**Background**

Hotels lose staff time carrying meals, towels and toiletries to rooms, mostly at night when few people are on duty. We build service equipment and sell it through dealers, who install it, train the staff and repair it on site. They want an indoor delivery robot that drives from the desk to the guest's door, rides the lift and hands over two orders per trip. Guests should find it friendly.

**Goals**

- Two separately closed compartments, so that a guest reaches only his own order. One takes a bag 270 wide, 340 deep and 250 high, the other a bag 200 high.
- Payload 15 kg, 7.5 kg in each.
- A door opens within 3 s and never presses a hand with more than 100 N.
- Top speed 1.5 m/s, with a stop within 1 m.
- Eight hours' work per charge.
- A touchscreen that a standing guest can use, 900 to 1,100 mm up.
- Half a litre of spilt drink stays in its compartment.

**Constraints**

- Volume 3,000 a year. Factory cost at most 2,500 euros.
- Passes a 550 mm gap. At most 480 wide, 570 deep and 1,100 high over everything, and 60 kg empty.
- Ramps of 10 degrees, lift gaps of 40 mm, door sills of 15 mm. Indoors, 10 to 40 °C.
- Emergency stop to ISO 13850. Staff can push a dead robot away.
- Our existing dock: a flat face with two contacts 80 mm above the floor and 80 mm apart, 29.4 V, 4 A.
- A dealer changes the battery with hand tools in 15 minutes, with the robot standing.
- We have sheet-metal, machining and assembly shops. Moulders, die casters, extruders, press shops, foam converters, board assemblers, tube benders and drive suppliers are within a day's reach.

# The design

**What the corridor asks**

I start with the ramp. Empty mass may reach 60 kg, but I aim near 53, so 68 kg loaded. On 10 degrees that pulls back with 68 × 9.81 × sin 10° = 116 N. On a 165 mm tyre it is 9.6 N m, or 4.8 N m for each of two wheels. The 550 gap sets the width: 420 leaves 65 a side.

I put the two driven wheels at mid-length. The robot then turns about its own middle in a circle of about 590. With the axle 150 further back, the front corners would sweep about 850. Mid-length wheels need casters at both ends, and six wheels on a rigid frame would leave the driven pair hanging at a sill. So each driven wheel shares a sprung rocker with the caster ahead of it.

**Two doors in one front**

Hinged doors would swing more than 300 mm into the corridor. A door sliding up above the cap would break the 1,100 limit. I let the upper door slide down outside the lower one, and the lower door rise behind the upper. They run 15 apart and need no height of their own. Only one opens at a time.

The price is at the upper mouth. The door drops 300, until its lower edge is about 1 mm above the sill. Its top edge then stands at 641, while the compartment's lip is at 640. The clear opening is 927 − 641 = 286, enough for the 250 bag.

The width adds up from the middle. The compartment is 320 wide, or 326 over its walls. Side frames stand at 165 to 167, and the rail carriages reach 180. The lower door's strap runs at 180 to 182 and the upper one's at 196 to 198. The side panel's inner face is at 207.

**Keeping the tyres down**

Each wheel is a bought hub motor: 6 N m rated against the 4.8 that the ramp asks before rolling losses, 15 N m peak, with a spring-applied brake of 6 N m. A gearmotor with its own shaft and bearings would cost more parts in the same space. At 1,045 degrees a second the tyre runs at 1.5 m/s.

A polyurethane spring sits over each axle. It is 50 long free and 46 fitted, so at 38 N/mm it presses with 152 N. With the motor's own 32 N that makes at least 184 N per tyre on a level floor. With that grip the ramp needs a friction of 116 / 368 = 0.32, and more where the body's pitch relieves the springs. Each millimetre of tolerance or lasting set in a spring takes up to 38 N off its tyre, and has to be allowed for. The material also damps pitching, so I need no separate damper.

The rocker is a carrier milled from 30 × 60 aluminium bar, with an 8 mm steel caster arm under its nose. It turns on a 12 mm shoulder screw in a 3 mm steel hanger. Rubber stops limit it to 8 degrees each way. The casters are 75 mm: a 100 mm wheel with the same trail would sweep at least 72 from its swivel, and the cover is 67 away. In a 40 gap a 75 mm wheel sinks 6 mm.

**Door drives**

A belt on one side only would let a door about 400 wide skew and jam. One worm gearmotor therefore turns a cross shaft with a toothed belt at each end. Its 1 N m on a pitch radius of 12.73 gives 78 N at 120 mm/s, and the door board limits it to 60 N. The upper door with its strap weighs just under 2 kg, so about 20 N lifts it. The worm holds the door shut without power, which saves a lock and a brake.

**Plates, covers and what 3,000 a year pays for**

The chassis is two plates on eight posts. The base plate is 4 mm steel, which takes threads directly and keeps weight low. The deck above is 3 mm aluminium. Folded steel risers carry the body over the scanner slits. Side frames are 2 mm aluminium sheet, to save mass higher up.

Nearly all sheet-metal parts are laser cut, and folded where they need it, so they have no tools of their own. Only the hanger gets a press die, because it is too deep and narrow to fold. The covers are injection moulded. At this volume the tools pay, and ribs, bosses and tongues come with the shot. Doors and cap are PC-ABS, which takes knocks better than the ABS of the panels and compartments. The covers round the battery are a V0 grade.

Moulded parts vary in shrinkage, and the long ones grow more than the frame. The sill ring and underside rim therefore have screw slots that point at the robot's centre. The fascia and rear panel are located by their middle screws and slide at the others. The side panels stand on the sill and slide in forks.

Each compartment is one tub, drafted 1.05 degrees. It narrows from 320 to 306 at the back. A 28 mm lip at the mouth holds back about 2.8 litres on the level, with the floor's rise and the mat allowed for. The 10.1 inch screen sits in the cap, tilted 7 degrees. Two stick-on eyes of 158 mm make the upper door a face.

**Power, stopping and cables**

The 25.9 V, 25 Ah pack holds 648 Wh, or 81 W for eight hours. It lies between the wheels on a tray that slides out forward. The stop button's two contacts each hold a relay that drops after one second. In that second the driver brakes; then wheels and doors lose power and the brakes close. Two latching handles at the back free them by cable, so a dead robot rolls.

No wire moves with a door. Wheel leads loop from the axle to a tie on a battery strap. Three cables climb a rail behind the compartments: power with CAN, Ethernet and the door motors' loom. The lower compartment so draws out without untying anything.

**Building and mending it**

The rear casters go on the base plate. The deck is built up with rockers, scanners and power board, and lowered onto the posts. Battery and wheel driver slide in from the front, and skirts and base covers close the base. The body frame is built aside with its door drives and dropped on. Compartments, fascia and doors follow, then the head electronics, side panels, cap and rear panel.

For a battery change the front cover comes off, the plugs are pulled and four screws released. The axle screws are reached through windows in the base plate.

**Check against the brief**

Six changes asked for below are not in the model yet: more weight on the tyres, the stop button on the cap, the longer base, the drop sensor, the contact strip and the cure for spills under braking. All of them must be in it before release.

- Own order only: each compartment has its own door; what pull it withstands when shut is to be tested.
- Bags: met. Clear openings are 286 and 207 high, the narrowest width is 306 and the depth 386.
- Payload: drive torque suffices. The tub floor spans a window in its shelf and may sag about 4 mm under 7.5 kg; to be tested.
- Door time: met, 2.5 and 2.2 s at 120 mm/s, with 0.5 s left for starting and stopping.
- Door force: 60 N from the drive plus about 20 N of descending upper door make 80 N, without the motor's inertia; to be tested. There is no light barrier. The door reverses on motor current, which has to be tested.
- Speed: met, 1.5 m/s.
- Stop: on the level, 12 N m at the tyres gives 145 N and 0.53 m. At a friction of 0.3 I expect up to 0.85 m; to be tested. Down a 10 degree ramp only 145 − 116 = 29 N is left, and at full speed the loaded robot would need about 2.6 m. The navigation computer must therefore hold it to 0.7 m/s down every ramp marked in its map, which takes 68 × 0.7² / 2 / 29 = 0.57 m. That needs the grip reckoned under Ramp, and on a smoother floor the stop is missed; to be tested.
- Eight hours: to be tested; it holds below 81 W on average. The units' ratings make about 41 W and the lifted brakes 18, so driving, corner lights and losses must average under 22.
- Screen height: met, about 990.
- Spill: met at rest on a level floor, 2.8 litres, if the upper compartment's foam joint proves tight. Nose-down on a 10 degree ramp a lip of 12 would keep only about 0.1 litres. The lip is therefore 28 high: 28² / 2 / tan 11° × 318 makes 0.64 litres, less 0.06 for the mat, which leaves 0.58. Braking an almost empty robot with 145 N tips the drink about 15 degrees and leaves about 0.4 litres: missed. A higher lip or gentler braking has to be worked out. A bag in the way leaves less room still, so this is to be tested.
- Size: met, 422 over the sensor bezels, 508 over eyes and contacts, 1,000 high. The longer base, a contact strip 15 thick and the button on the cap will make it 568 deep, 450 wide and about 1,020 high. It passes a 550 gap but cannot turn round in one.
- Mass: met as drawn, 53 kg; the changes named above may add at most 7.
- 10 to 40 °C: slots and seams leave room for growth; the electronics are to be tested.
- Ramp: torque and brakes suffice. Standing nose-down with the load at the front, it may need a friction of 0.54; to be tested. Braking there with 145 N takes well over 0.54 × 145 / 116 = 0.68, as it also shifts weight from the tyres to the front casters. On a smoother floor it slides on, and the ramp is missed. The tyres must carry more of its weight; the springs, the casters' share and the base's length have to be worked out together for that.
- Gap and sill: to be tested. On a smooth floor the loaded robot may stick at a 15 mm sill: a caster there needs a push of 1.33 times its load, which has to be worked out with the springs.
- Emergency stop: missed on height and colour. The button is only 158 above the floor, where ISO 13850 recommends at least 600, because the doors take the front above it. The well behind it is white, not yellow. The button must move onto the cap, about 1,000 up, on a yellow ground, with its wires up the back. Its seat among the head's parts, a plug of its own on the power board and the wires' way past both shelves have to be worked out. The stop circuit is to be tested.
- Pushing a dead robot: the two release handles free the wheels; the push it then takes is to be measured. On a ramp a freed robot pulls with up to 116 N, of which the handbook must warn.
- Dock: met. The contacts are 80 high and 80 apart, their fuse and leads carry the 4 A, and the power switch is sunk behind the face.
- Battery change: to be tested against the 15 minutes. Two of the front cover's four screws face the floor and need a short key.
- Cost: not costed; a priced parts list has to show the 2,500 euros before release. Hub motors, sheet parts without tools, one motor per door and no separate door locks serve it.

Two more weak spots remain. A forward push of about 520 N × 0.14 / 1.0 = 73 N at the cap can tip the empty robot, and some 50 N already pitch its body onto the rockers' stops. The base must grow 60 forward with its front casters and the rockers' pivots, which makes 520 × 0.20 / 1.0 = 104 N and loads the tyres more down a ramp; both are to be tested. Both plates, the rockers and the covers change with it and have to be worked out anew. The turning circle then grows to about 720, contact strip included. It also has no bumper and no stair sensor, so stairs are barred in its map. As a map can fail, a sensor must see a drop more than 1 m ahead, and a contact strip along the base's front and sides, clear of the dock, must stop the wheels. The sensor's kind and place, and the strip's wires and its gaps for the side sensors, have to be worked out. Its 15 mm take up little of a stop, so the knock at full speed is to be tested.

design.py (build123d, millimetres) builds the pieces and their assembly, and ends with product, the parts list, where each made piece names the folder of its shop programs. Its other words: bodies: what moves as one, the first standing still; joins: how the copies of a body hold; joints: a tree, each at 0 in the pose drawn; stops: copies that meet at the end of a range; couples: gears, screws, belts and cables; rolls: how it runs on the floor; springs: their two ends; cables: drawn only; order: each copy with the way it comes from, and how far; show: about six seconds of the product at work; along: threaded on before the wire is fixed; bends: pressed aside as the other moves; carries: the load of its use; yearly: how many are made in a year; spec: the ratings, loads, sizes and flows of such a product; drives: what moves each axis; tools: tool points with their payload; harnesses: wires and cables with their ends, holds and runs, cut to length. Part 1 of 4:

FILE: design.py
"""Hotel delivery robot: two compartments behind sliding doors, on a differential drive with two rockers.

Covers and frame plates are built about the body's origin, on the floor under its centre. The doors face -y.
"""

from functools import cache
from math import atan2, cos, degrees, pi, radians, sin, sqrt, tan

from build123d import *


# ---------------------------------------------------------------- sizes: skin
WIDTH, DEPTH, HEIGHT, CORNER = 420, 490, 1000, 70
HX, HY = WIDTH / 2, DEPTH / 2
JAMB = HY - CORNER  # the flat sides end here, and the doors begin
WALL, SEAM, DOOR_GAP = 3, 0.5, 2
LINER_TAPER = 1.05
DRAFT, DEEP_DRAFT = tan(radians(0.7)), tan(radians(LINER_TAPER))
SIDES = (-1, 1)

SKIRT_Z, RIM_Z, RIM_INSET = 40, 22, 5
SLIT_Z0, SLIT_Z1 = 224, 248
SLIT_FRONT, SLIT_REAR = 126, 70  # from the middle to the ends of the two lidar slits
FOOT_FRONT, FOOT_REAR = 75, 135  # from the middle to the lower ends of the slanted seams
SILL_Z, WAIST_Z, LEDGE_X = 269, 285, 189
LIGHT_Z0, LIGHT_Z1, LIGHT_X, LENS_T, LENS_GAP = 163, 186, 76, 2, 0.15
BUTTON_Z, BUTTON_WELL_D, BUTTON_WELL_DEPTH, BUTTON_TRAVEL = 158, 55, 18, 4
STEREO_Z, STEREO_BASE, STEREO_D, STEREO_EAR_X = 203, 28, 14, 35
CORNER_WINDOW = (171, 58)
RANGE_YS, RANGE_Z = (-52, 28, 108), 56
SONAR_Y, SONAR_Z, SONAR_BASE = 12, 203, 22
UPPER_DOOR_Z, LOWER_DOOR_Z = 570, (WAIST_Z + DOOR_GAP, 608)
DOOR_STEP = 15
LOWER_DOOR_HX, NOSE_HX = 193, 176
NOSE_Y = -HY + 2 * DOOR_STEP
CAP_Z, BROW_Z, BROW_X = 922, 945, (186, 205)
LINE_T, LINE_W = 2.4, 7
ROOF_FRONT_Z, SCREEN_TILT = 965, 7
RIDGE_Y, RIDGE_BLEND, REAR_FALL = 47, 44, 0.06
CREASE_X, CREASE_BLEND, RIM_RISE, RIM_R = 138, 24, 0.046, 5
SCREEN_Y, SCREEN_WINDOW, SCREEN_SINK = -38, (233, 127), 4.3
FOAM_T, FOAM_FIT, GASKET_T, GASKET_W = 6, 4, 2, 6  # foam is squeezed by a third
RECESS_AT, RECESS_SIZE, RECESS_DEPTH = (146, -140), (140, 20), 3.5
CAP_WINDOW_Y, CAP_WINDOW_D, CAP_WINDOW_T = -188, 18, 0.8
CAMERA_Z, CAMERA_PORT, CAMERA_EAR_X = 958, 12, 14
MIC_Y, MIC_R = 165, 30
INSERT_HOLE = 5.6  # for M4 heat-set inserts with knurls of 6.3
EYE_D, EYE_Z, PUPIL_D = 158, 833, 76
EYE_X = EYE_D / 2 + 1
BAY_W, BAY_DEPTH, BAY_R = 320, 409, 14
BAYS = {"lower": (312, 235), "upper": (612, 315)}  # floor, height
LINER_Y, LINER_FOOT = -196, (100, 158)
BACK_Y = NOSE_Y + BAY_DEPTH
LIP_H, MAT, STRIP_T, STRIP_FIT = 28, (286, 380, 1.5), 3, 2  # load lips, mats and foam seals
COLLAR_Y, BEZEL_T = LINER_Y - STRIP_FIT, WALL - 0.2

# ---------------------------------------------------------------- sizes: chassis
SHEET, PLATE, BASE_T = 2, 3, 4
CLEAR = {3: 3.4, 4: 4.5, 5: 5.5, 6: 6.6}
SHRINK_PLAY, RIM_HEAD_ROOM = 1, 9  # a moulded ring's screw slots are so much longer than wide; the room round a rim screw's head
CLINCH = {3: (4.2, 6.3, 1.5, 1.4), 4: (5.4, 7.9, 2, 1.4), 5: (6.4, 8.7, 2, 2.2), 6: (8.75, 11.1, 4, 2.2)}  # self-clinching nuts: hole, across, height, shank
NUT_HOLE = {d: sizes[0] for d, sizes in CLINCH.items()}
LOCK_T, WASHER_T, NUT_H, RING_T = 1, 0.8, 3.2, 0.8
PILOT, BOSS_D = 2.4, 6.2  # for 3 mm thread-forming screws
BASE_Z = SKIRT_Z + WALL
BASE_TOP = BASE_Z + BASE_T
DECK_Z = 186
DECK_TOP = DECK_Z + PLATE
POST_L, POST_D = DECK_Z - BASE_TOP, 16
PILLAR_THREAD, PILLAR_HOLE, CLAMP_THREAD, CLAMP_HOLE = 15, 19, 16, 20
WHEEL_D, WHEEL_W, TRACK = 165, 44, 330
AXLE_Z, AXLE_D, AXLE_FLATS = WHEEL_D / 2, 16, 12
# Each drive wheel shares a rocker with the caster ahead of it. The pivot lies close behind that caster, which so carries the body's nose.
PIVOT_X, PIVOT_Y, PIVOT_Z, PIVOT_D, PIVOT_L, SWING = 121, -109, 123, 12, 40, 8
CARRIER_T, CARRIER_H, CARRIER_YS = 30, 60, (PIVOT_Y - 14, -28, 49)  # nose, step, tail
AXLE_SLOT, CLAMP_Y, CLAMP_T, BUSH_D, BUSH_PRESS = AXLE_FLATS - 0.5, 16, 8, 14, 0.06
CARRIER_Z = AXLE_Z + AXLE_FLATS / 2 - AXLE_SLOT
CARRIER_TOP = CARRIER_Z + CARRIER_H
HANGER_W, HANGER_Z, SHIM_T = CARRIER_T + 2.6 + 2 * PLATE, DECK_Z - PLATE, 1.5
HANGER_YS, HANGER_LOBE_Z, HANGER_EDGE_Z = (PIVOT_Y - 14, 63), PIVOT_Z - 13, DECK_Z - 20
SPRING_D, SPRING_FREE, SPRING_RATE, HANGER_SCREW_Y = 30, 50, 38, -50
STOP_D, DROOP_Y, DROOP_H, BUMP_Y, BUMP_H = 20, 36, 8, 30, 25
CASTER_X, CASTER_Y, FRONT_CASTER_Y = 140, 170, -165
CASTER_H, CASTER_D, CASTER_W, CASTER_TRAIL, CASTER_HOLE = 100, 75, 24, 22, 23
ARM_T, ARM_SCREW_YS, ARM_WAIST = 8, (-84, -46), -96
ARM_TOP = CASTER_H + ARM_T
BRIDGE_TOP, BRIDGE_FOOT, BOX_HOLE = CASTER_H + PLATE, (50, 54), (72, 24)
BATTERY = (115, 210, 120)
BATTERY_Z = BASE_TOP + SHEET
STRAP_TOP, PAD_SIZE, PAD_X = BATTERY_Z + BATTERY[2] + FOAM_FIT, (16, 26), 46
STRAP_X, STRAP_Y, STRAP_GAP, STRAP_TIE_Z, LEAD_TIE_Z = 76, 65, 3, 135, 157
RISER_HOLE, RISER_X, RISER_TOP_X = 17, 24, 105
LIDAR_D, LIDAR_OFFSET, LIDAR_HOLE = 76, 40, 20
COVER_SCREW_X, COVER_SCREW_IN, LUG_X, LUG_Y = 150, 12, (80, 198), (231, 22)
CONTACT_X, CONTACT_Z, CONTACT_STUD = 40, 80, 18
FAN_Z, FAN_HOLE, ROCKER_AT, ROCKER_SINK = 158, 20, (-100, 122), 6
PCB_T, PCB_R, STANDOFF_H = 1.6, 3, 6
POWER_BOARD, POWER_BOARD_Y = (150, 124), -28
DOOR_BOARD, DOOR_BOARD_Z = (124, 70), 52  # its middle above the shelf
LED_BOARD, LED_BOARD_AT, LED_HOLES = (88, 34), (128, 226, 166), [(-32, -11), (32, -11)]
WAY_X = 87  # the cable ways beside the battery
WAY_WINDOW, LIDAR_WINDOW, LIDAR_WINDOW_X = (22, 108, 10), (34, 24, 8), -62
FLOOR_WINDOW, FLOOR_WINDOW_AT = (24, 34, 8), (102, 20)  # beside the power board, so that nothing drips on it
HATCH, HATCH_LID, HATCH_HOLE = (154, 130), (174, 142), (82, 24)  # over the power board
RELEASE_X, RELEASE_Y, RELEASE_Z, RELEASE_HOLE, RELEASE_TRAVEL = 136, 190, 204, 14, 15  # the brakes' pull handles
RELEASE_L, RELEASE_WAY_Y, RELEASE_ARM, RELEASE_IN = 50, 124, 50, 25.5
BOX_X = 65  # side faces of the navigation computer
BATTERY_SOCKETS = {"power": (6, 88, 16, 8), "link": (-14, 88, 10, 5)}  # x, z, width, height; on the front face
DRIVER_Y, DRIVER_BOX, DRIVER_HOLE = -190, (116, 80, 31), (65, 24)
DRIVER_SOCKETS = {"feed": (16, 24, 16, 8), "phases": (44, 24, 14, 6), "feedback": (44, -4, 14, 8)}  # x, y, width, depth; one on each side
COMPUTER_SOCKETS = {"front lidar": (-1, -30, 8), "rear lidar": (-1, -8, 8), "supply": (-1, 16, 13), "stereo": (1, -25, 16), "network": (1, 10, 14)}  # side, y, width

# ---------------------------------------------------------------- sizes: body frame and door drives
FLOOR_TOP = SLIT_Z1 + PLATE
FRAME_X, FRAME_Y = 165, 170
FRAME_OUT = FRAME_X + SHEET
HEAD_Z = 933
HEAD_TOP = HEAD_Z + SHEET
SHELF_ZS = [floor - WALL for floor, _ in BAYS.values()]
SHELF_SCREW_YS, SHELF_SCREW_DROP = (-80, 150), 14
FLANGE_Y = BACK_Y + WALL + 10  # front face of the rear flanges
FLANGE_OUT = FLANGE_Y + SHEET
FASCIA_SCREW_X, REAR_SCREW_X, LINER_SCREW_X, REAR_SCREW_RISE = 115, 122, 100, 26
TRUNK_X = 88
PANEL_LUG_X, PANEL_LUG_ZS, PANEL_TAB_YS = 188, (400, 870), (-100, 100)
# The tall mouldings shrink and grow on the metal frame: fascia and rear panel from their middle screws, the side panels from the sill.
PANEL_PLAY, FASCIA_GAP = 2, 1.5
PANEL_FORKS, PANEL_SEAM, PANEL_WASHER = (5.6, 8.4), 2.4, (12, 1)
PANEL_POSTS, PANEL_POST_L = [(20, 475), (20, 725)], 32
SPEAKER_X, SPEAKER_Z, SPEAKER_HOLE = 36, 893, 27
HEAD_BOX_AT, HEAD_BOX_HOLE = (-112, 140), (30, 54)
MIC_POST_R, MIC_POST_H = 20, 45
SCREEN_T, SCREEN_BORDER, SCREEN_HOLE, SCREEN_BOX, SCREEN_RIB = 12, 11.5, (80, 50), (60, 50, 12), 12
SCREEN_BOSS_X, SCREEN_BOSS_YS = 112, (-124, 49)
RAIL_H, RAIL_PITCH, CARRIAGE_L, CARRIAGE_H, CARRIAGE_HOLE, CARRIAGE_THREAD = 8, 25, 45, 13, 10, 3.5  # MGN12H
CARRIAGE_X = FRAME_OUT + CARRIAGE_H
SPACER_T, SPACER_H, SPACER_SEAT, YOKE_H, YOKE_TAIL = 16, 30, 9, 60, 68
SLOT_W, SLOT_Z, INNER_SLOT_TOP = 5, 331, 908
BRUSH_L, BRUSH_ROOT = 285, 7.5  # the bristles begin so far from the middle of their slot
SHAFT_Z, SHAFT_D, SHAFT_HX, SHAFT_FLAT = 277, 8, 186, 0.5
SPLIT_X, FLAT_W, COUPLING_L, COUPLING_SET, CLIP_T = 141, 6, 20, 5, 0.8  # each shaft parts inside both frames
BEARING_D, BEARING_SEAT = 16, 15.99  # seat reamed M7
PULLEY_D, BELT_T, BELT_W, BELT_X = 24.95, 0.75, 6, 174.5  # GT2, 40 teeth
BELT_OFFSET, SWITCH_OFFSET = 33, 59  # behind the rail
CLAMP_HOLES = [(-1, -7), (-1, 7)]  # from the belt loop's middle
PULLEY_SET, MOTOR_SET, MOTOR_HOLES = 8, 37.5, [(y, z) for y in (-14, 26) for z in (-14, 14)]
MOTOR_FEET, TENSION_HOLES = [(-16, -14), (-16, 14)], [(-9, 24), (9, 24)]
WORM_AT = (16, 13)
BUFFER_D = 10
DOORS = {
    "upper": dict(rail_y=-56, z=665, travel=-300, leg_x=CARRIAGE_X + SPACER_T, face=-HY, bevel=38, idler_z=717, motor_x=-120, flag=SPACER_H, rail_screws=(0, 4, 8, 11)),
    "lower": dict(rail_y=-156, z=575, travel=265, leg_x=CARRIAGE_X, face=-HY + DOOR_STEP, bevel=28, idler_z=892, motor_x=86, flag=YOKE_H, rail_screws=(2, 5, 8, 11)),
}
DOOR_BOSS_H = 5.5
OUTER_SLOT_X, INNER_SLOT_X = (d["leg_x"] + SHEET / 2 for d in DOORS.values())


# ---------------------------------------------------------------- hole patterns
def four(u, v, about=(0, 0)):
    return [(about[0] + a * u, about[1] + b * v) for a in SIDES for b in SIDES]


def pair(u, *vs):
    return [(s * u, v) for s in SIDES for v in vs]


def ring(r, count, about=(0, 0)):
    return [(about[0] + r * sin(2 * pi * k / count), about[1] + r * cos(2 * pi * k / count)) for k in range(count)]


def shifted(spots, u, v):
    return [(a + u, b + v) for a, b in spots]


def board_holes(size, about=(0, 0)):
    return four(size[0] / 2 - 5, size[1] / 2 - 5, about)


def rail_span(door):
    low, high = sorted((door["z"], door["z"] + door["travel"]))
    return low - CARRIAGE_L / 2, high + CARRIAGE_L / 2


def rail_holes(door):
    """Along the rail, from its middle."""
    count = int((abs(door["travel"]) + CARRIAGE_L - 20) // RAIL_PITCH) + 1
    return [(k - (count - 1) / 2) * RAIL_PITCH for k in range(count)]


def rail_screws(door):
    return [(door["rail_y"], sum(rail_span(door)) / 2 + rail_holes(door)[k]) for k in door["rail_screws"]]


def buffers(door):
    return [(door["rail_y"], z + s * BUFFER_D / 2) for s, z in zip(SIDES, rail_span(door))]


def belt_y(door):
    return door["rail_y"] + BELT_OFFSET


def switches(door):
    """The sensing face of each end switch, and the way that its body points."""
    return [(door["rail_y"] + SWITCH_OFFSET, z + s * (door["flag"] - CARRIAGE_L - 8) / 2, -s) for s, z in zip(SIDES, rail_span(door))]


def switch_screws(door):
    return [(y + s * 5.5, z + way * 16) for y, z, way in switches(door) for s in SIDES]


def leg_holes(door):
    """Carriage screws and clamp screws in a yoke's leg. A spacer takes its carriage's rear threads for itself."""
    carriage = four(CARRIAGE_HOLE, CARRIAGE_HOLE, (door["rail_y"], door["z"]))
    return carriage[:2] if door["leg_x"] > CARRIAGE_X else carriage, shifted(CLAMP_HOLES, belt_y(door), door["z"])


def door_bosses(door):
    return [(x, door["z"] + s * 21) for x in (-125, 0, 125) for s in SIDES]


SPACER_SCREWS = four(CARRIAGE_HOLE, CARRIAGE_HOLE)[2:]
SPACER_HOLES = four(CARRIAGE_HOLE, CARRIAGE_HOLE) + shifted(CLAMP_HOLES, BELT_OFFSET, 0)
POSTS = pair(195, -100) + pair(70, -134) + pair(PIVOT_X, 80) + pair(182, 104)
CASTERS = pair(CASTER_X, FRONT_CASTER_Y) + pair(CASTER_X, CASTER_Y)
BRIDGE_SCREWS, DRIVER_SCREWS = four(*BRIDGE_FOOT, (0, CASTER_Y)), four(*DRIVER_HOLE, (0, DRIVER_Y))
RIM_SCREWS = four(LUG_X[0], LUG_Y[0]) + pair(LUG_X[1], -LUG_Y[1], 3 * LUG_Y[1])
RISER_YS = (RISER_HOLE - SLIT_FRONT, SLIT_REAR - RISER_HOLE)
RISER_SCREWS, HANGER_SCREWS = pair(RISER_X, *RISER_YS), pair(PIVOT_X, *RISER_YS, HANGER_SCREW_Y)
FLOOR_SCREWS = RISER_SCREWS + pair(RISER_TOP_X, *RISER_YS)
LIDAR_YS = (-SLIT_FRONT - LIDAR_OFFSET, SLIT_REAR + LIDAR_OFFSET)
LIDAR_SCREWS = [p for y in LIDAR_YS for p in four(LIDAR_HOLE, LIDAR_HOLE, (0, y))]
COVER_SCREWS = pair(COVER_SCREW_X, -SLIT_FRONT - COVER_SCREW_IN) + pair(COVER_SCREW_X, SLIT_REAR + COVER_SCREW_IN)
SILL_SCREWS = four(197, 150)
HATCH_SCREWS = four(*HATCH_HOLE, (0, POWER_BOARD_Y))
CABLE_RAIL_SCREWS = board_holes(DOOR_BOARD, (0, SHELF_ZS[0] + DOOR_BOARD_Z))[1::2]
RELEASE_SCREWS = [(s * RELEASE_X + e * RELEASE_HOLE, RELEASE_Y) for s in SIDES for e in SIDES]
FRAME_FEET, FRAME_TOPS = pair(127, -143, -60, 130), pair(180, -110, 10, 130)
MOTOR_FOOT_SCREWS = [p for d in DOORS.values() for p in shifted(MOTOR_FEET, d["motor_x"], belt_y(d))]
FASCIA_SCREWS = pair(FASCIA_SCREW_X, *(z - SHELF_SCREW_DROP for z in SHELF_ZS), HEAD_Z + SHELF_SCREW_DROP)
REAR_SCREWS = pair(REAR_SCREW_X, *(z + REAR_SCREW_RISE for z in SHELF_ZS), SPEAKER_Z)
CAP_STUDS, CAP_SCREWS = pair(196, -150), pair(180, 194)
SPEAKER_SCREWS = [(s * SPEAKER_X + e * SPEAKER_HOLE, SPEAKER_Z) for s in SIDES for e in SIDES]
MIC_POSTS = ring(MIC_POST_R, 3, (0, MIC_Y))
LINE_Z = BROW_Z - LINE_T / 2
CABIN_LIGHT_DROP = {"lower": 28, "upper": 80}
# Cable tie bridges: where, and along which of the plate's two axes the cable runs.
DECK_TIES = {
    "front loom": (-90, -142, 1), "rear loom": (-WAY_X - 4, 90, 1), "rear branch": (-WAY_X - 4, 160, 1), "computer": (-76, 82, 1), "front lidar": (-52, -138, 1), "stereo": (90, -142, 1),
    "charge": (WAY_X - 6, 90, 1), "charge rear": (WAY_X - 6, 160, 1), "network": (WAY_X + 9, 82, 1), "left sonar": (-140, SONAR_Y, 0), "right sonar": (140, SONAR_Y, 0),
    "driver supply": (48, -92, 0), "driver bus": (-48, -92, 0), "battery": (48, -12, 0), "battery front": (4, -84, 1),
}
FRAME_TIES = {"upper": [(3, 440, 1), (3, 550, 1), (50, 622, 0), (125, 622, 0)], "lower": [(-97, 640, 1), (-97, 740, 1), (-50, 790, 0), (150, 790, 0)]}
SHELF_TIES = {"network low": (TRUNK_X, 24, 1), "network high": (TRUNK_X, 82, 1), "trunk low": (25, 18, 1), "trunk high": (25, 83, 1), "motors": (-25, 83, 1), "switches": (116, 62, 0)}
HEAD_TIES = {
    "network": (TRUNK_X, 165, 1), "network end": (20, 112, 0),
    "line rear": (108, 170, 1), "line middle": (108, 20, 1), "line front": (108, -130, 1),
    "camera front": (-108, -130, 1), "camera rear": (-108, 10, 1),
}
FLANGE_TIES = {"network": (TRUNK_X, SPEAKER_Z, 1), "computer": (-TRUNK_X, SPEAKER_Z, 1), "line": (106, SPEAKER_Z, 1)}
RAIL_TIE_Z, RAIL_TIES = 515, {"motors": -36, "trunk": 40, "network": TRUNK_X}

# ---------------------------------------------------------------- sketches and features
ADD, CUT, KEEP = Mode.ADD, Mode.SUBTRACT, Mode.INTERSECT
WAYS = {"X": Vector(1, 0, 0), "Y": Vector(0, 1, 0), "Z": Vector(0, 0, 1)}


def across(axis, at):
    """The sketch plane square to an axis. Its coordinates are (y, z), (x, z) or (x, y)."""
    if isinstance(axis, Plane):
        return axis.offset(at)
    return {"X": Plane.YZ.offset(at), "Y": Plane.XZ.offset(-at), "Z": Plane.XY.offset(at)}[axis]


def outline(*corners):
    """A polygon of corners (u, v) or (u, v, radius)."""
    points = [c[:2] for c in corners]
    area = sum(a[0] * b[1] - a[1] * b[0] for a, b in zip(points, points[1:] + points[:1]))
    with BuildSketch() as sketch:
        Polygon(*(points if area > 0 else points[::-1]), align=None)
        for u, v, r in (c for c in corners if len(c) == 3 and c[2]):
            fillet(sketch.vertices().sort_by_distance((u, v, 0))[0], r)
    return sketch.sketch


def symmetric(*right):
    return outline(*right, *((-c[0], *c[1:]) for c in reversed(right)))


def rect(u0, u1, v0, v1, r=0):
    with BuildSketch() as sketch:
        with Locations(((u0 + u1) / 2, (v0 + v1) / 2)):
            RectangleRounded(abs(u1 - u0), abs(v1 - v0), r) if r else Rectangle(abs(u1 - u0), abs(v1 - v0))
    return sketch.sketch


def rects(w, h, spots=((0, 0),), r=0):
    with BuildSketch() as sketch:
        with Locations(*spots):
            RectangleRounded(w, h, r) if r else Rectangle(w, h)
    return sketch.sketch


def discs(d, spots=((0, 0),)):
    with BuildSketch() as sketch:
        with Locations(*spots):
            Circle(d / 2)
    return sketch.sketch


def slots(length, width, spots=((0, 0),), angle=0):
    with BuildSketch() as sketch:
        with Locations(*spots):
            SlotOverall(length, width, rotation=angle)
    return sketch.sketch


def hexagon(flats):
    with BuildSketch() as sketch:
        RegularPolygon(flats / 2, 6, major_radius=False)
    return sketch.sketch


def folded(t, *line):
    """The section of a sheet folded along its middle line, with an inner radius of one thickness."""
    points = [Vector(*p) for p in line]
    normals = [Vector(a.Y - b.Y, b.X - a.X).normalized() for a, b in zip(points, points[1:])]
    faces = []
    for side in SIDES:
        corners = []
        for p, m, n in zip(points, normals[:1] + normals, normals + normals[-1:]):
            q, turn = p + (m + n) * (side * t / 2 / (1 + m.dot(n))), m.cross(n).Z * side
            corners.append((q.X, q.Y, 0 if abs(turn) < 1e-9 else t if turn > 0 else 2 * t))
        faces.append(corners)
    return outline(*faces[0], *reversed(faces[1]))


def pad(sketch, axis, a, b, mode=ADD):
    way = axis.z_dir if isinstance(axis, Plane) else WAYS[axis]
    extrude(across(axis, a) * sketch, amount=b - a, dir=way, mode=mode)


def drill(d, spots, axis, a, b):
    pad(discs(d, spots), axis, a, b, CUT)


def taper(axis, *sections, mode=ADD):
    """A ruled loft through (place along the axis, sketch)."""
    loft([across(axis, at) * sketch for at, sketch in sections], ruled=True, mode=mode)


def turn(*profile, plane=Plane.XY, mode=ADD):
    """Revolves corners (radius, height) about the plane's normal."""
    revolve(plane * (Plane.XZ * outline(*profile)), Axis(plane.origin, plane.z_dir), mode=mode)


def rib(u0, u1, v0, v1, axis, root, tip, mode=ADD):
    d = DRAFT * abs(tip - root)
    (u0, u1), (v0, v1) = sorted((u0, u1)), sorted((v0, v1))
    taper(axis, (root, rect(u0, u1, v0, v1)), (tip, rect(u0 + d, u1 - d, v0 + d, v1 - d)), mode=mode)


def pegs(d, spots, axis, root, tip, mode=ADD):
    """Drafted round posts or cored holes, d across at the tip."""
    for spot in spots:
        taper(axis, (root, discs(d + 2 * DRAFT * abs(tip - root), [spot])), (tip, discs(d, [spot])), mode=mode)


def bosses(spots, axis, root, tip, depth):
    pegs(BOSS_D, spots, axis, root, tip)
    drill(PILOT, spots, axis, tip, tip + (depth if root > tip else -depth))


def wells(spots, axis, face, foot, screw, play=0):
    """Sunk seats for screws, from a cover's outer face down to the plate that it is screwed to. With play, the holes are slots."""
    way = 1 if face > foot else -1
    pegs(13 + play, spots, axis, face - way, foot)
    pegs(9 + play, spots, axis, face + way, foot + way * WALL, CUT)
    pad(slots(CLEAR[screw] + play, CLEAR[screw], spots, 90) if play else discs(CLEAR[screw], spots), axis, foot, face, CUT)


def shrink_slots(screw, spots, a, b):
    """Screw slots that point at the body's centre: a moulded ring fits however it has shrunk, and stays centred."""
    for x, y in spots:
        pad(slots(CLEAR[screw] + SHRINK_PLAY, CLEAR[screw], [(x, y)], degrees(atan2(y, x))), "Z", a, b, CUT)


def tie_bridges(ties, axis, a, b):
    for u, v, along in ties:
        pad(slots(8, 3.2, [(u + s * 4 * along, v + s * 4 * (1 - along)) for s in SIDES], 90 * along), axis, a, b, CUT)


def mirrored(piece):
    with BuildPart() as other:
        add(piece)
        mirror(about=Plane.YZ, mode=Mode.REPLACE)
    return other.part


# ---------------------------------------------------------------- skin: cap
def plan(inset=0, half=None):
    """The body's outline from above, drawn in by inset."""
    half = half or HX - inset
    return rect(-half, half, inset - HY, HY - inset, CORNER - inset)


def brow(rise, bottom):
    """From the front: all that lies under the cap's lower edge, which dips at the corners."""
    return symmetric((HX + 50, bottom), (HX + 50, CAP_Z + rise), (BROW_X[1], CAP_Z + rise, 4), (BROW_X[0], BROW_Z + rise, 8))


def ease(s, blend):
    """A ramp that starts at s = 0, its knee rounded over blend."""
    return 0 if s < -blend / 2 else s if s > blend / 2 else (s + blend / 2) ** 2 / (2 * blend)


def roof_z(x, y):
    """The cap's top: the screen's slope up to a ridge, and a facet down to the rim on each side."""
    slope = tan(radians(SCREEN_TILT))
    middle = ROOF_FRONT_Z + (y + HY) * slope - (slope + REAR_FALL) * ease(y - RIDGE_Y, RIDGE_BLEND)
    rim = ROOF_FRONT_Z + (y + HY) * RIM_RISE
    return middle + (rim - middle) * ease(abs(x) - CREASE_X, CREASE_BLEND) / (HX - CREASE_X)


def roof_plane(x, y):
    return Plane((x, y, roof_z(x, y)), (1, 0, 0), (0, -sin(radians(SCREEN_TILT)), cos(radians(SCREEN_TILT))))


SCREEN_PLANE, CAP_WINDOW_PLANE = roof_plane(0, SCREEN_Y), roof_plane(0, CAP_WINDOW_Y)
SCREEN_SEAT = SCREEN_PLANE.offset(-SCREEN_SINK - SCREEN_T)
BRACKET_MIDDLE = SCREEN_SEAT.offset(-SHEET / 2).origin
BRACKET_BENDS = [(y - 12 * s, BRACKET_MIDDLE.Z + (y - 12 * s - BRACKET_MIDDLE.Y) * tan(radians(SCREEN_TILT))) for s, y in zip(SIDES, SCREEN_BOSS_YS)]
SCREEN_BOSSES = [([(k * SCREEN_BOSS_X, y) for k in (-1, 0, 1)], z + SHEET / 2) for y, (_, z) in zip(SCREEN_BOSS_YS, BRACKET_BENDS)]


def roof_section(y, drop):
    top = [(x, roof_z(x, y) - drop) for x in range(-216, 217, 12)]
    with BuildSketch() as sketch:
        with BuildLine():
            add(Edge.make_spline([Vector(*p) for p in top], parameters=list(range(len(top)))))
            Polyline(top[-1], (top[-1][0], CAP_Z - 20), (top[0][0], CAP_Z - 20), top[0])
        make_face()
    return across("Y", y) * sketch.sketch


@cache
def cap_body(inset):
    """The cap as a solid, drawn in by inset."""
    with BuildPart() as body:
        loft([roof_section(y, inset) for y in range(-252, 253, 18)])
        taper("Z", (CAP_Z - inset, plan(inset)), (HEIGHT + 2, plan(inset + DRAFT * (HEIGHT + 2 - CAP_Z))), mode=KEEP)
        roof = max((f for f in body.faces() if f.center().Z > ROOF_FRONT_Z), key=lambda f: f.area)
        fillet(roof.edges(), RIM_R - inset)
        length, width = (size + 1.4 * inset for size in RECESS_SIZE)
        floor = (-RECESS_DEPTH - inset, slots(length - 10, width - 10, angle=90))
        taper(roof_plane(*RECESS_AT), floor, (3, slots(length + 6 + inset, width + 6 + inset, angle=90)), mode=CUT)
    return body.part


def screen_window():
    w, h = SCREEN_WINDOW
    taper(SCREEN_PLANE, (-WALL - 1, rects(w - 1, h - 1, r=1.5)), (1, rects(w + 4, h + 4, r=4)), mode=CUT)


def screen_rib():
    """A frame under the roof that locates the screen and keeps the gasket's seat flat"""
    w, h = (size + 2 * SCREEN_BORDER + 3 for size in SCREEN_WINDOW)
    root = SCREEN_PLANE.offset(1 - WALL)
    tip = Plane(root.origin - Vector(0, 0, SCREEN_RIB + 1), root.x_dir, root.z_dir)
    with BuildPart() as frame:
        for at_root, at_tip, mode in ((1.9, 1.7, ADD), (0, 0.2, CUT)):
            loft([plane * rects(w + 2 * g, h + 2 * g, [(0, 1)], 5 + g) for plane, g in ((root, at_root), (tip, at_tip))], ruled=True, mode=mode)
    return frame.part


@cache
def make_top_cap():
    with BuildPart() as cap:
        add(cap_body(0))
        add(cap_body(WALL), mode=CUT)
        pad(brow(0, CAP_Z - 10), "Y", -HY - 1, -JAMB, CUT)
        screen_window()
        taper(CAP_WINDOW_PLANE, (-CAP_WINDOW_T, discs(CAP_WINDOW_D + 0.2)), (CAP_WINDOW_T, discs(CAP_WINDOW_D + 0.8)), mode=CUT)
        drill(2, ring(MIC_R, 6, (0, MIC_Y)), "Z", BROW_Z, HEIGHT + 1)  # microphone ports
        # The camera's port and bosses, and the screen's rib and bosses
        drill(CAMERA_PORT, [(0, CAP_WINDOW_Y)], "Z", BROW_Z, HEIGHT)
        bosses(pair(CAMERA_EAR_X, CAP_WINDOW_Y), "Z", roof_z(0, CAP_WINDOW_Y) - 1.5, CAMERA_Z, 10)
        add(screen_rib())
        for spots, foot in SCREEN_BOSSES:
            bosses(spots, "Z", roof_z(*spots[0]) - 1.5, foot, 11)
        for spots, foot in ((CAP_STUDS, HEAD_TOP + 4), (CAP_SCREWS, HEAD_TOP + PANEL_POST_L)):  # bosses for M4 inserts
            top = roof_z(*spots[0])
            pegs(11, spots, "Z", top - 1.5, foot)
            drill(INSERT_HOLE, spots, "Z", foot, foot + 7)
            pegs(4.6, spots, "Z", foot + 7, top - WALL, CUT)
    return cap.part


def make_cap_window():
    with BuildPart() as window:
        pad(discs(CAP_WINDOW_D), "Z", 0, CAP_WINDOW_T)
    return window.part


def along_brow(outer, inner, top, bottom):
    """A band between two insets that follows the cap's lower edge."""
    pad(plan(outer) - plan(inner), "Z", CAP_Z - 5, BROW_Z + 1)
    pad(brow(top, CAP_Z - 10) - brow(bottom, CAP_Z - 20), "Y", -HY - 1, -JAMB - 1, KEEP)


def make_light_line():
    with BuildPart() as line:
        along_brow(0.2, LINE_W, 0, -LINE_T)
    return line.part


# ---------------------------------------------------------------- skin: doors and panels
def door_inside(door, rib_zs):
    """Ribs, and bosses for the yoke"""
    back = door["face"] + WALL
    for z in rib_zs:
        rib(-136, 136, z - 0.9, z + 0.9, "Y", back - 0.5, back + 4.5)
    for x in (-62, 62):
        rib(x - 0.9, x + 0.9, rib_zs[0], rib_zs[-1], "Y", back - 0.5, back + 4)
    bosses(door_bosses(door), "Y", back - 0.5, back + DOOR_BOSS_H, 6.5)


def make_upper_door():
    fall = DRAFT * CORNER
    with BuildPart() as door:
        pad(plan() - plan(WALL), "Z", UPPER_DOOR_Z - 5, BROW_Z)
        taper("Y", (-JAMB - DOOR_GAP, brow(-LINE_T - SEAM, UPPER_DOOR_Z - fall / 2)), (-HY - 1, brow(-LINE_T - SEAM - 1.5 * fall, UPPER_DOOR_Z + fall / 2)), mode=KEEP)
        door_inside(DOORS["upper"], (590, 720, 820, 920))
    return door.part


def make_lower_door():
    low, high = LOWER_DOOR_Z
    with BuildPart() as door:
        pad(plan(DOOR_STEP, LOWER_DOOR_HX) - plan(DOOR_STEP + WALL, LOWER_DOOR_HX - WALL), "Z", low - 5, high + 5)
        rib(-HX, HX, low - SEAM, high, "Y", -JAMB - DOOR_GAP, -HY, KEEP)
        door_inside(DOORS["lower"], (310, 385, 460, 535))
    return door.part


def bay_mouth(bay, grow, lip=0):
    floor, height = BAYS[bay]
    return rect(-BAY_W / 2 - grow, BAY_W / 2 + grow, floor + lip - grow, floor + height + grow, BAY_R + grow)


def lipped_mouth(bay, back):
    """A lip stays across its foot: it keeps the load off the doors' tracks and holds back 2.8 litres, or 0.58 nose-down on a ramp"""
    taper("Y", (NOSE_Y - 1, bay_mouth(bay, 0.3)), (back - WALL, bay_mouth(bay, 0)), mode=CUT)
    pad(bay_mouth(bay, 0, LIP_H), "Y", back - WALL, LINER_Y, CUT)


def fascia_openings():
    """The lower one lets its liner out, for the way to the door drives and the power board"""
    lipped_mouth("upper", COLLAR_Y)
    taper("Y", (NOSE_Y - 1, bay_mouth("lower", WALL + 0.8)), (LINER_Y, bay_mouth("lower", WALL + 0.5)), mode=CUT)


def make_liner_bezel():
    """The lower liner's mouth and lip. It is cemented to the liner, and comes out with it"""
    with BuildPart() as bezel:
        taper("Y", (NOSE_Y - 1, bay_mouth("lower", BEZEL_T - 0.3)), (LINER_Y, bay_mouth("lower", BEZEL_T)))
        pad(plan(2 * DOOR_STEP, NOSE_HX), "Z", WAIST_Z, UPPER_DOOR_Z, KEEP)
        lipped_mouth("lower", LINER_Y)
    return bezel.part


def make_fascia():
    """The middle screws locate it, and the others stand in upright slots"""
    low, high, edge = WAIST_Z + FASCIA_GAP, HEAD_Z + 23, OUTER_SLOT_X - SLOT_W / 2
    slot_z = DOORS["lower"]["z"] - YOKE_H / 2 - 4
    with BuildPart() as fascia:
        taper("Y", (NOSE_Y, bay_mouth("upper", WALL - 0.1)), (COLLAR_Y, bay_mouth("upper", WALL - 0.4)))  # the collar that meets the upper liner
        pad(plan(2 * DOOR_STEP + 1, NOSE_HX - 1), "Z", low, high, KEEP)
        nose = plan(2 * DOOR_STEP, NOSE_HX) + rect(-edge, edge, -JAMB, -JAMB + WALL)
        pad(nose - plan(2 * DOOR_STEP + WALL, NOSE_HX - WALL), "Z", low - 1, high + 1)
        rib(-HX, HX, low, high, "Y", -JAMB + WALL, NOSE_Y - 1, KEEP)
        fascia_openings()
        for s in SIDES:
            pad(rect(s * INNER_SLOT_X - SLOT_W / 2, s * INNER_SLOT_X + SLOT_W / 2, slot_z, INNER_SLOT_TOP, 2), "Y", -JAMB - 1, -JAMB + WALL, CUT)
        drill(CLEAR[4], FASCIA_SCREWS[1::3], "Y", NOSE_Y, NOSE_Y + WALL)
        pad(slots(CLEAR[4] + PANEL_PLAY, CLEAR[4], FASCIA_SCREWS[::3] + FASCIA_SCREWS[2::3], 90), "Y", NOSE_Y, NOSE_Y + WALL, CUT)
        pad(slots(40, 9, [(0, LINE_Z + 15)], 90), "Y", NOSE_Y, NOSE_Y + WALL, CUT)  # the brow lead lifts out with the cap
    return fascia.part


TONGUE_X = (HX - 6, HX - 4)  # tongues lie behind the neighbouring cover


@cache
def make_right_side_panel():
    low, high, inner = WAIST_Z, CAP_Z - PANEL_SEAM, HX - WALL
    with BuildPart() as panel:
        pad(rect(-JAMB + 1, JAMB + 1, low, high), "X", inner, HX)
        rib(-JAMB, -JAMB + WALL, low, high, "X", HX, OUTER_SLOT_X - SLOT_W / 2 + 0.3)
        rib(-JAMB - 1, -JAMB + WALL + 1, SLOT_Z, DOORS["upper"]["z"] + YOKE_H / 2 + 5, "X", OUTER_SLOT_X - SLOT_W, OUTER_SLOT_X + SLOT_W / 2, CUT)
        # Tongues, ribs and screw lugs
        for y in PANEL_TAB_YS:
            pad(rect(y - 15, y + 15, low, low + WALL), "X", TONGUE_X[0], inner)
            pad(rect(y - 15, y + 15, low - 7, low + WALL), "X", *TONGUE_X)
        pad(rect(-160, 160, high - 2.5, high), "X", TONGUE_X[0], inner)
        pad(rect(-160, 160, high - 2.5, HEAD_TOP + 1), "X", *TONGUE_X)
        pad(rect(JAMB - 1.5, JAMB + 1, low + 15, high - 15), "X", TONGUE_X[0], inner)
        pad(rect(JAMB - 1.5, JAMB + 7, low + 15, high - 15), "X", *TONGUE_X)
        for z in range(350, 900, 125):
            rib(-160, 160, z - 0.9, z + 0.9, "X", inner + 0.5, inner - 3)
        for y, z in PANEL_POSTS:
            rib(y - 1, y + 1, z - 14, z + 14, "X", inner + 0.5, FRAME_OUT + PANEL_POST_L + 0.4)
        for z, fork in zip(PANEL_LUG_ZS, PANEL_FORKS):
            rib(FRAME_Y - 0.15, FRAME_Y + 2.45, z - 10, z + 10, "X", inner + 0.5, PANEL_LUG_X - 6)
            rib(FRAME_Y - 1, FRAME_Y + 3, z - fork / 2, z + fork / 2, "X", PANEL_LUG_X - 7, PANEL_LUG_X + 2.3, CUT)
    return panel.part


def make_left_side_panel():
    return mirrored(make_right_side_panel())


def make_rear_panel():
    """Service cover with speaker slots. The middle screws locate it, and it is free to grow both ways"""
    with BuildPart() as panel:
        pad(plan() - plan(WALL), "Z", WAIST_Z - 5, CAP_Z + 5)
        rib(-HX - 5, HX + 5, WAIST_Z + 1.2, CAP_Z - 1.2, "Y", JAMB + 1 + SEAM, HY + 1, KEEP)
        for z in (390, 480, 570, 760, 840):
            rib(-136, 136, z - 0.9, z + 0.9, "Y", HY - WALL + 0.5, HY - WALL - 4)
        wells(REAR_SCREWS[1::3], "Y", HY, FLANGE_OUT, 4)
        wells(REAR_SCREWS[::3] + REAR_SCREWS[2::3], "Y", HY, FLANGE_OUT, 4, play=PANEL_PLAY)
        pad(slots(40, 3, pair(SPEAKER_X, *range(SPEAKER_Z - 14, SPEAKER_Z + 15, 7))), "Y", HY - WALL, HY, CUT)
    return panel.part


def liner_body(bay, grow):
    """A compartment as a solid. The dome on its back takes the gate."""
    floor, height = BAYS[bay]
    middle = [(0, floor + height / 2)]
    with BuildPart() as body:
        taper("Y", (LINER_Y, bay_mouth(bay, grow)), (BACK_Y + grow, bay_mouth(bay, grow - DEEP_DRAFT * (BACK_Y - LINER_Y))))
        fillet(body.faces().sort_by(Axis.Y)[-1].edges(), 5 + grow)
        taper("Y", (BACK_Y + grow, discs(70 + grow, middle)), (FLANGE_Y - WALL + grow, discs(40 + grow, middle)))
    return body.part


def liner(bay):
    floor, height = BAYS[bay]
    with BuildPart() as tub:
        add(liner_body(bay, WALL))
        add(liner_body(bay, 0), mode=CUT)
        bosses(pair(LINER_SCREW_X, floor - WALL + REAR_SCREW_RISE), "Y", BACK_Y + 1, FLANGE_Y, 10)
        drill(9, [(0, floor + height - CABIN_LIGHT_DROP[bay])], "Y", BACK_Y, BACK_Y + WALL)
    return tub.part


def make_upper_liner():
    return liner("upper")


def make_lower_liner():
    return liner("lower")


def make_bay_mat():
    """Keeps the load from sliding, and lifts out for washing"""
    with BuildPart() as mat:
        pad(rects(*MAT[:2], r=10), "Z", 0, MAT[2])
    return mat.part


# ---------------------------------------------------------------- skin: base
def sill_body(inset):
    """The band over the slits as a solid. In front it steps in under the doors."""
    top, step = WAIST_Z - inset, SILL_Z - inset
    with BuildPart() as body:
        taper("Z", (SLIT_Z1, plan(inset)), (top, plan(inset + DRAFT * (top - SLIT_Z1))))
        pad(outline((-HY - 1, step), (inset - JAMB - 0.3, step), (inset - JAMB, top), (-HY - 1, top)), "X", -HX - 1, HX + 1, CUT)
        taper("Z", (step, plan(4 + inset / 2)), (top, plan(DOOR_STEP - 1 + inset / 2)))
    return body.part


def make_sill_ring():
    with BuildPart() as sill:
        add(sill_body(0))
        add(sill_body(WALL), mode=CUT)
        way = symmetric((NOSE_HX - 4, NOSE_Y + 4, 34), (NOSE_HX - 4, -JAMB + 4), (LEDGE_X, -JAMB + 4, 3), (LEDGE_X, HY - 14, 52))
        pad(way, "Z", WAIST_Z - WALL, WAIST_Z, CUT)
        pad(rects(2.4, 31, pair(sum(TONGUE_X) / 2, *PANEL_TAB_YS)), "Z", WAIST_Z - WALL, WAIST_Z, CUT)
        wells(SILL_SCREWS, "Z", WAIST_Z, FLOOR_TOP, 3)
        shrink_slots(3, SILL_SCREWS, FLOOR_TOP, WAIST_Z)
    return sill.part


def cover_plan(foot, inset):
    return symmetric((HX - inset - DRAFT * (HY - inset - foot), inset - HY, CORNER - inset), (HX - inset + DRAFT * foot, 0))


def cover_body(slit, foot, inset, low):
    """A base cover as a solid, facing -y. Its top is the floor of the lidar slit."""
    top, screw_y = SLIT_Z0 - inset, slit + COVER_SCREW_IN
    with BuildPart() as body:
        pad(cover_plan(FOOT_FRONT, inset), "Z", low, SLIT_Z1)
        pad(outline((-HY - 1, top - DRAFT * (HY + 1 - screw_y)), (0, top + DRAFT * screw_y), (0, SLIT_Z1), (-HY - 1, SLIT_Z1)), "X", -HX - 5, HX + 5, CUT)
        fillet([e for e in body.faces().sort_by(Axis.Z)[-1].edges() if e.center().Y < -1], 4 - inset)
    return body.part


def behind_seam(slit, foot):
    """From the side: all that lies behind a base cover's slanted edge."""
    lean = (slit - foot) / (SLIT_Z0 - WALL - 1 - SKIRT_Z)
    return outline((-foot + lean * 60, SKIRT_Z - 60), (-slit, SLIT_Z0 - WALL - 1), (-slit, WAIST_Z), (50, WAIST_Z), (50, SKIRT_Z - 60))


def light_outline(grow):
    low, high = LIGHT_Z0 - grow, LIGHT_Z1 + grow
    return outline((LIGHT_X - 2 * grow, low, 4 + grow), (HX + 5, low), (HX + 5, high), (LIGHT_X + 17 - grow / 2, high, 16 + grow))


def behind_lens(gap):
    """From the side: what lies behind a lens's slanted end."""
    return outline((-JAMB - 20 - gap, LIGHT_Z0 - 2), (-JAMB - 3 - gap, LIGHT_Z1 + 2), (0, LIGHT_Z1 + 2), (0, LIGHT_Z0 - 2))


def light_pocket(gap):
    """The room of the right-hand lens, which wraps round the corner and ends in a slant."""
    with BuildPart() as pocket:
        taper("Y", (-HY - 1, light_outline(0.45 - gap)), (-JAMB, light_outline(-0.45 - gap)))
        pad(cover_plan(FOOT_FRONT, LENS_T), "Z", LIGHT_Z0 - 5, LIGHT_Z1 + 5, CUT)
        pad(behind_lens(gap), "X", 0, HX + 6, CUT)
    return pocket.part


def corner_pocket(gap):
    with BuildPart() as pocket:
        taper("Y", (-HY, slots(36 - 2 * gap, 16 - 2 * gap, [CORNER_WINDOW])), (-HY + 30, slots(35.2 - 2 * gap, 15.2 - 2 * gap, [CORNER_WINDOW])))
        pad(cover_plan(FOOT_FRONT, LENS_T), "Z", SKIRT_Z, SLIT_Z0, CUT)
    return pocket.part


def glazing(pocket):
    with BuildPart() as lens:
        add(pocket)
        pad(cover_plan(FOOT_FRONT, 0), "Z", SKIRT_Z, SLIT_Z0, KEEP)
    return lens.part


def make_right_lens():
    return glazing(light_pocket(LENS_GAP))


def make_left_lens():
    return mirrored(make_right_lens())


def make_corner_window():
    return glazing(corner_pocket(LENS_GAP))

def base_cover(slit, foot):
    """What the front and the rear base cover share."""
    board_x, board_y, board_z = LED_BOARD_AT
    notch, pocket = LIDAR_D / 2 + 1.5, light_pocket(0)
    with BuildPart() as cover:
        add(cover_body(slit, foot, 0, SKIRT_Z))
        add(cover_body(slit, foot, WALL, SKIRT_Z), mode=CUT)
        pad(behind_seam(slit + SEAM, foot + SEAM), "X", -HX - 5, HX + 5, CUT)
        pad(outline((-HY + WALL, SKIRT_Z), (0, SKIRT_Z + DRAFT * HY), (0, SKIRT_Z)), "X", -HX - 5, HX + 5, CUT)
        pad(symmetric((notch, -slit - LIDAR_OFFSET - notch, notch - 0.5), (notch + 1, -slit)), "Z", SLIT_Z0 - 8, SLIT_Z1, CUT)
        add([pocket, mirrored(pocket)], mode=CUT)
        for s in SIDES:
            rib(s * (LIGHT_X + 20), s * 192, LIGHT_Z0 + 3, LIGHT_Z1 - 3, "Y", -HY, -JAMB - 25, CUT)
            # Screw slots, lugs and bosses
            rib(s * COVER_SCREW_X - 2.4, s * COVER_SCREW_X + 2.4, SLIT_Z0 - 8, SLIT_Z1, "Y", -slit, -slit - COVER_SCREW_IN - 2.3, CUT)
            rib(s * LUG_X[0] - 10, s * LUG_X[0] + 10, SKIRT_Z - 0.05, BASE_Z + 0.05, "Y", -HY + WALL - 0.5, -LUG_Y[0] + 6)
            rib(s * LUG_X[0] - 2.4, s * LUG_X[0] + 2.4, SKIRT_Z - 2, BASE_TOP, "Y", -LUG_Y[0] + 7, -LUG_Y[0] - 2.3, CUT)
            for x, z in shifted(LED_HOLES, board_x, board_z):
                wall_y = JAMB + sqrt((CORNER - WALL / 2) ** 2 - max(x + 1.5 - HX + CORNER, 0) ** 2)
                bosses([(s * x, z)], "Y", -wall_y, -board_y, wall_y - board_y - 1.5)
    return cover.part


def button_well(grow, mode):
    mouth, floor = BUTTON_WELL_D / 2 + grow, BUTTON_WELL_DEPTH + grow
    turn((0, 0), (mouth, 0), (mouth - 5, floor, 3 + grow), (0, floor), plane=Plane((0, -HY, BUTTON_Z), z_dir=(0, 1, 0)), mode=mode)


def make_front_cover():
    x, z = CORNER_WINDOW
    with BuildPart() as cover:
        add(base_cover(SLIT_FRONT, FOOT_FRONT))
        add(corner_pocket(0), mode=CUT)
        button_well(WALL, ADD)
        button_well(0, CUT)
        drill(22.3, [(0, BUTTON_Z)], "Y", -HY, -JAMB)  # IEC 60947-5-1 panel hole
        drill(STEREO_D + 0.5, pair(STEREO_BASE / 2, STEREO_Z), "Y", -HY, -HY + WALL)
        bosses(pair(STEREO_EAR_X, STEREO_Z), "Y", -HY + 2, -HY + 10, 7)
        rib(x - 7, x + 7, z - 5.2, z + 5.2, "Y", -HY, -HY + 25, CUT)
    return cover.part


def rocker_well(grow, mode):
    """Keeps the rocker behind the cover's face, clear of the dock"""
    spot = [(-ROCKER_AT[0], ROCKER_AT[1])]
    taper("Y", (-HY, rects(32 + 2 * grow, 26 + 2 * grow, spot, 5 + grow)), (ROCKER_SINK + grow - HY, rects(26 + 2 * grow, 20 + 2 * grow, spot, 2 + grow)), mode=mode)


def make_rear_cover():
    """Built facing -y like the front cover. Vents, and holes for switch, contacts and brake handles"""
    with BuildPart() as cover:
        add(base_cover(SLIT_REAR, FOOT_REAR))
        pad(slots(30, 3.5, [(0, FAN_Z + 7 * k) for k in range(-3, 4)]), "Y", -HY, -HY + WALL, CUT)
        bosses(four(FAN_HOLE, FAN_HOLE, (0, FAN_Z)), "Y", -HY + 2, -HY + 9, 6.6)
        rocker_well(WALL, ADD)
        rocker_well(0, CUT)
        pad(rects(19.2, 12.9, [(-ROCKER_AT[0], ROCKER_AT[1])]), "Y", -HY, ROCKER_SINK + WALL - HY, CUT)
        drill(CLEAR[4], [(s * CONTACT_X + e * CONTACT_STUD, CONTACT_Z) for s in SIDES for e in SIDES], "Y", -HY, -HY + WALL)
        for spot in pair(RELEASE_X, RELEASE_Z):
            taper("Y", (-HY, rects(64, 22, [spot], 8)), (16 - HY, rects(63.4, 21.4, [spot], 7.7)), mode=CUT)
    return cover.part


@cache
def make_right_skirt():
    knee, inner = SLIT_Z0 - WALL - 1, HX - WALL

    def lap(end, slit, foot, a, b):
        """A strip along a slanted seam, from a to b past it."""
        edge = [(foot + (slit - foot) * (z - SKIRT_Z) / (knee - SKIRT_Z), z) for z in (70, 180)]
        return outline(*((end * (y + a), z) for y, z in edge), *((end * (y + b), z) for y, z in edge[::-1]))

    with BuildPart() as skirt:
        top = SLIT_Z1 - 0.2
        pad(outline((-FOOT_FRONT, SKIRT_Z), (FOOT_REAR, SKIRT_Z), (SLIT_REAR, knee), (SLIT_REAR, top), (-SLIT_FRONT, top), (-SLIT_FRONT, knee)), "X", inner, HX)
        for seam in ((-1, SLIT_FRONT, FOOT_FRONT), (1, SLIT_REAR, FOOT_REAR)):  # laps and lugs
            pad(lap(*seam, -2.6, 0), "X", TONGUE_X[0], inner)
            pad(lap(*seam, -2.6, 7), "X", *TONGUE_X)
        for x, y in RIM_SCREWS[-2:]:
            rib(y - 10, y + 10, SKIRT_Z - 0.05, BASE_Z + 0.05, "X", inner + 0.5, x - 6)
            rib(y - 2.4, y + 2.4, SKIRT_Z - 2, BASE_TOP, "X", x - 7, x + 2.3, CUT)
        pad(rects(12, 10, [(y, RANGE_Z) for y in RANGE_YS]), "X", inner, HX, CUT)
        drill(10.4, shifted(pair(SONAR_BASE / 2, 0), SONAR_Y, SONAR_Z), "X", inner, HX)
    return skirt.part


def make_left_skirt():
    return mirrored(make_right_skirt())


def rim_body(inset):
    with BuildPart() as body:
        taper("Z", (RIM_Z, plan(RIM_INSET + inset - 0.3)), (SKIRT_Z - inset, plan(RIM_INSET + inset)))
    return body.part


def make_underside_rim():
    with BuildPart() as rim:
        add(rim_body(0))
        add(rim_body(WALL), mode=CUT)
        pad(plan(RIM_INSET + 9) - discs(13, RIM_SCREWS), "Z", RIM_Z, SKIRT_Z, CUT)
        pad(slots(152, 122, four(CASTER_X, JAMB - 15), 90) + discs(12, POSTS[:2]), "Z", RIM_Z, SKIRT_Z, CUT)  # room for the casters and two screw heads
        shrink_slots(4, RIM_SCREWS, RIM_Z, SKIRT_Z)
        pegs(RIM_HEAD_ROOM, RIM_SCREWS[-4:], "Z", RIM_Z, SKIRT_Z - WALL, CUT)  # the wall is relieved beside the side screws' heads
    return rim.part


# ---------------------------------------------------------------- chassis
def make_base_plate():
    """Its corners are open for the casters, and the front ones run on into the wheel slots."""
    side, end, inner, outer, slot = HX - 5.5, HY - 5.5, (TRACK - WHEEL_W) / 2 - 4, (TRACK + WHEEL_W) / 2 + 4, WHEEL_D / 2 + 2.5
    front = [(100, -end, 3), (100, -225, 6), (78, -203, 20), (78, -120, 20), (115, -83, 10), (inner, -83, 5)]
    wheel = [(inner, slot, 6), (outer, slot, 6), (outer, -88, 3), (outer - 5, -93, 3), (outer - 5, -109, 5), (side, -109, 5)]
    rear = [(side, 120, 5), (178, 120, 8), (166, 108, 20), (114, 108, 20), (78, 144, 20), (78, 203, 20), (100, 225, 6), (100, end, 3)]
    with BuildPart() as plate:
        through = ("Z", BASE_Z, BASE_TOP)
        pad(symmetric(*front, *wheel, *rear), *through)
        pad(rects(50, 44, pair(PIVOT_X + 7, 0), 5), *through, CUT)  # the hub motors unbolt from below
        pad(rects(110, 64, [(0, CASTER_Y)], 10), *through, CUT)  # air inlet
        drill(CLEAR[6], POSTS, *through)
        drill(6, pair(PIVOT_X, DROOP_Y), *through)
        drill(4, BRIDGE_SCREWS + DRIVER_SCREWS + RIM_SCREWS + four(STRAP_X, STRAP_Y), *through)
    return plate.part


def make_caster_bridge():
    foot, top, leg, toe = BASE_TOP + PLATE / 2, CASTER_H + PLATE / 2, 38.5, BRIDGE_FOOT[1] + 8
    arm, lip = CASTER_X + 32, CASTER_H - 16
    with BuildPart() as bridge:
        pad(folded(PLATE, (-toe, foot), (-leg, foot), (-leg, top), (leg, top), (leg, foot), (toe, foot)), "X", -arm, arm)
        for s in SIDES:  # room for the casters to swivel; a lip stays to stiffen the arms
            pad(rect(s * 66, s * (arm + 20), 0, lip, 8), "Y", -toe - 1, toe + 1, CUT)
        through = ("Z", CASTER_H, BRIDGE_TOP)
        drill(NUT_HOLE[5], [p for s in SIDES for p in four(CASTER_HOLE, CASTER_HOLE, (s * CASTER_X, 0))], *through)
        drill(NUT_HOLE[4], four(*BOX_HOLE), *through)
        drill(CLEAR[4], four(*BRIDGE_FOOT), "Z", BASE_TOP, BASE_TOP + PLATE)
    return bridge.part


def pillar(d):
    """A bar with a blind M6 thread in each end."""
    r, thread, hole = d / 2, PILLAR_THREAD, PILLAR_HOLE
    end = [(0, hole + 1.5), (2.5, hole), (2.5, thread), (3, thread), (3, 0), (r - 0.8, 0), (r, 0.8)]
    with BuildPart() as bar:
        turn(*end, *((a, POST_L - z) for a, z in reversed(end)))
    return bar.part


def make_deck_post():
    return pillar(POST_D)


HANGER_CHEEK = [(HANGER_YS[0], HANGER_LOBE_Z, 12), (PIVOT_Y + 8, HANGER_LOBE_Z, 12), (PIVOT_Y + 80, HANGER_EDGE_Z, 20)]
HANGER_HOLES = {CLEAR[5]: (*RISER_YS, HANGER_SCREW_Y), CLEAR[6]: (0, BUMP_Y)}


def make_pivot_hanger():
    """A channel under the deck, screwed through to both risers. Its cheeks carry a rocker's pivot, and its web the spring and the bump stop."""
    cheek, top, (front, rear) = (HANGER_W - PLATE) / 2, DECK_Z - PLATE / 2, HANGER_YS
    with BuildPart() as hanger:
        pad(folded(PLATE, (-cheek, HANGER_LOBE_Z), (-cheek, top), (cheek, top), (cheek, HANGER_LOBE_Z)), "Y", front, rear)
        pad(outline((front, DECK_TOP), *HANGER_CHEEK, (rear, HANGER_EDGE_Z), (rear, DECK_TOP)), "X", -HANGER_W, HANGER_W, KEEP)
        drill(PIVOT_D, [(PIVOT_Y, PIVOT_Z)], "X", -HANGER_W, HANGER_W)  # H7, for an ISO 7379 shoulder
        for d, ys in HANGER_HOLES.items():
            drill(d, [(0, y) for y in ys], "Z", HANGER_Z, DECK_Z)
    return hanger.part


def make_wheel_carrier():
    """The rocker's body: the pivot in its nose, over the caster arm, and the axle under its tail, below the spring."""
    nose, step, tail = CARRIER_YS
    half, r = CARRIER_T / 2, BUSH_D / 2
    with BuildPart() as carrier:
        pad(outline((nose, ARM_TOP), (step, ARM_TOP), (step, CARRIER_Z), (tail, CARRIER_Z), (tail, CARRIER_TOP), (nose, CARRIER_TOP)), "X", -half, half)
        pad(rects(CARRIER_T, AXLE_D + 0.2), "Z", CARRIER_Z, CARRIER_Z + AXLE_SLOT, CUT)  # 0.5 shallower than the axle's flats, so that the clamp squeezes
        turn((0, -half), (r + 0.5, -half), (r, 0.5 - half), (r, half - 0.5), (r + 0.5, half), (0, half), plane=Plane((0, PIVOT_Y, PIVOT_Z), z_dir=(1, 0, 0)), mode=CUT)
        for y, z in pair(CLAMP_Y, CARRIER_Z) + [(y, ARM_TOP) for y in ARM_SCREW_YS]:
            turn((0, 0), (3, 0), (3, CLAMP_THREAD), (2.5, CLAMP_THREAD), (2.5, CLAMP_HOLE), (0, CLAMP_HOLE + 1.5), plane=Plane((0, y, z)), mode=CUT)
    return carrier.part


def make_caster_arm():
    """Built for the right side, about the carrier's middle plane; the left one is turned over."""
    half, out, root = CARRIER_T / 2, CASTER_X - PIVOT_X, CARRIER_YS[1] - 4
    back, tip, through = FRONT_CASTER_Y + 31, FRONT_CASTER_Y - 31, ("Z", -ARM_T / 2, ARM_T / 2)
    with BuildPart() as arm:
        pad(outline((-half, root, 4), (half, root, 4), (half, ARM_WAIST, 20), (out + 31, back, 10), (out + 31, tip, 8), (-half, tip, 8)), *through)
        drill(CLEAR[6], [(0, y) for y in ARM_SCREW_YS], *through)
        drill(5, four(CASTER_HOLE, CASTER_HOLE, (out, FRONT_CASTER_Y)), *through)
    return arm.part


def make_axle_clamp():
    """Bears on the axle's flat alone; its two screws are tightened in turn to 7 N m."""
    with BuildPart() as clamp:
        pad(rects(CARRIER_T - 2, 2 * CLAMP_Y + 20, r=4), "Z", -CLAMP_T, 0)
        drill(CLEAR[6], [(0, s * CLAMP_Y) for s in SIDES], "Z", -CLAMP_T, 0)
    return clamp.part
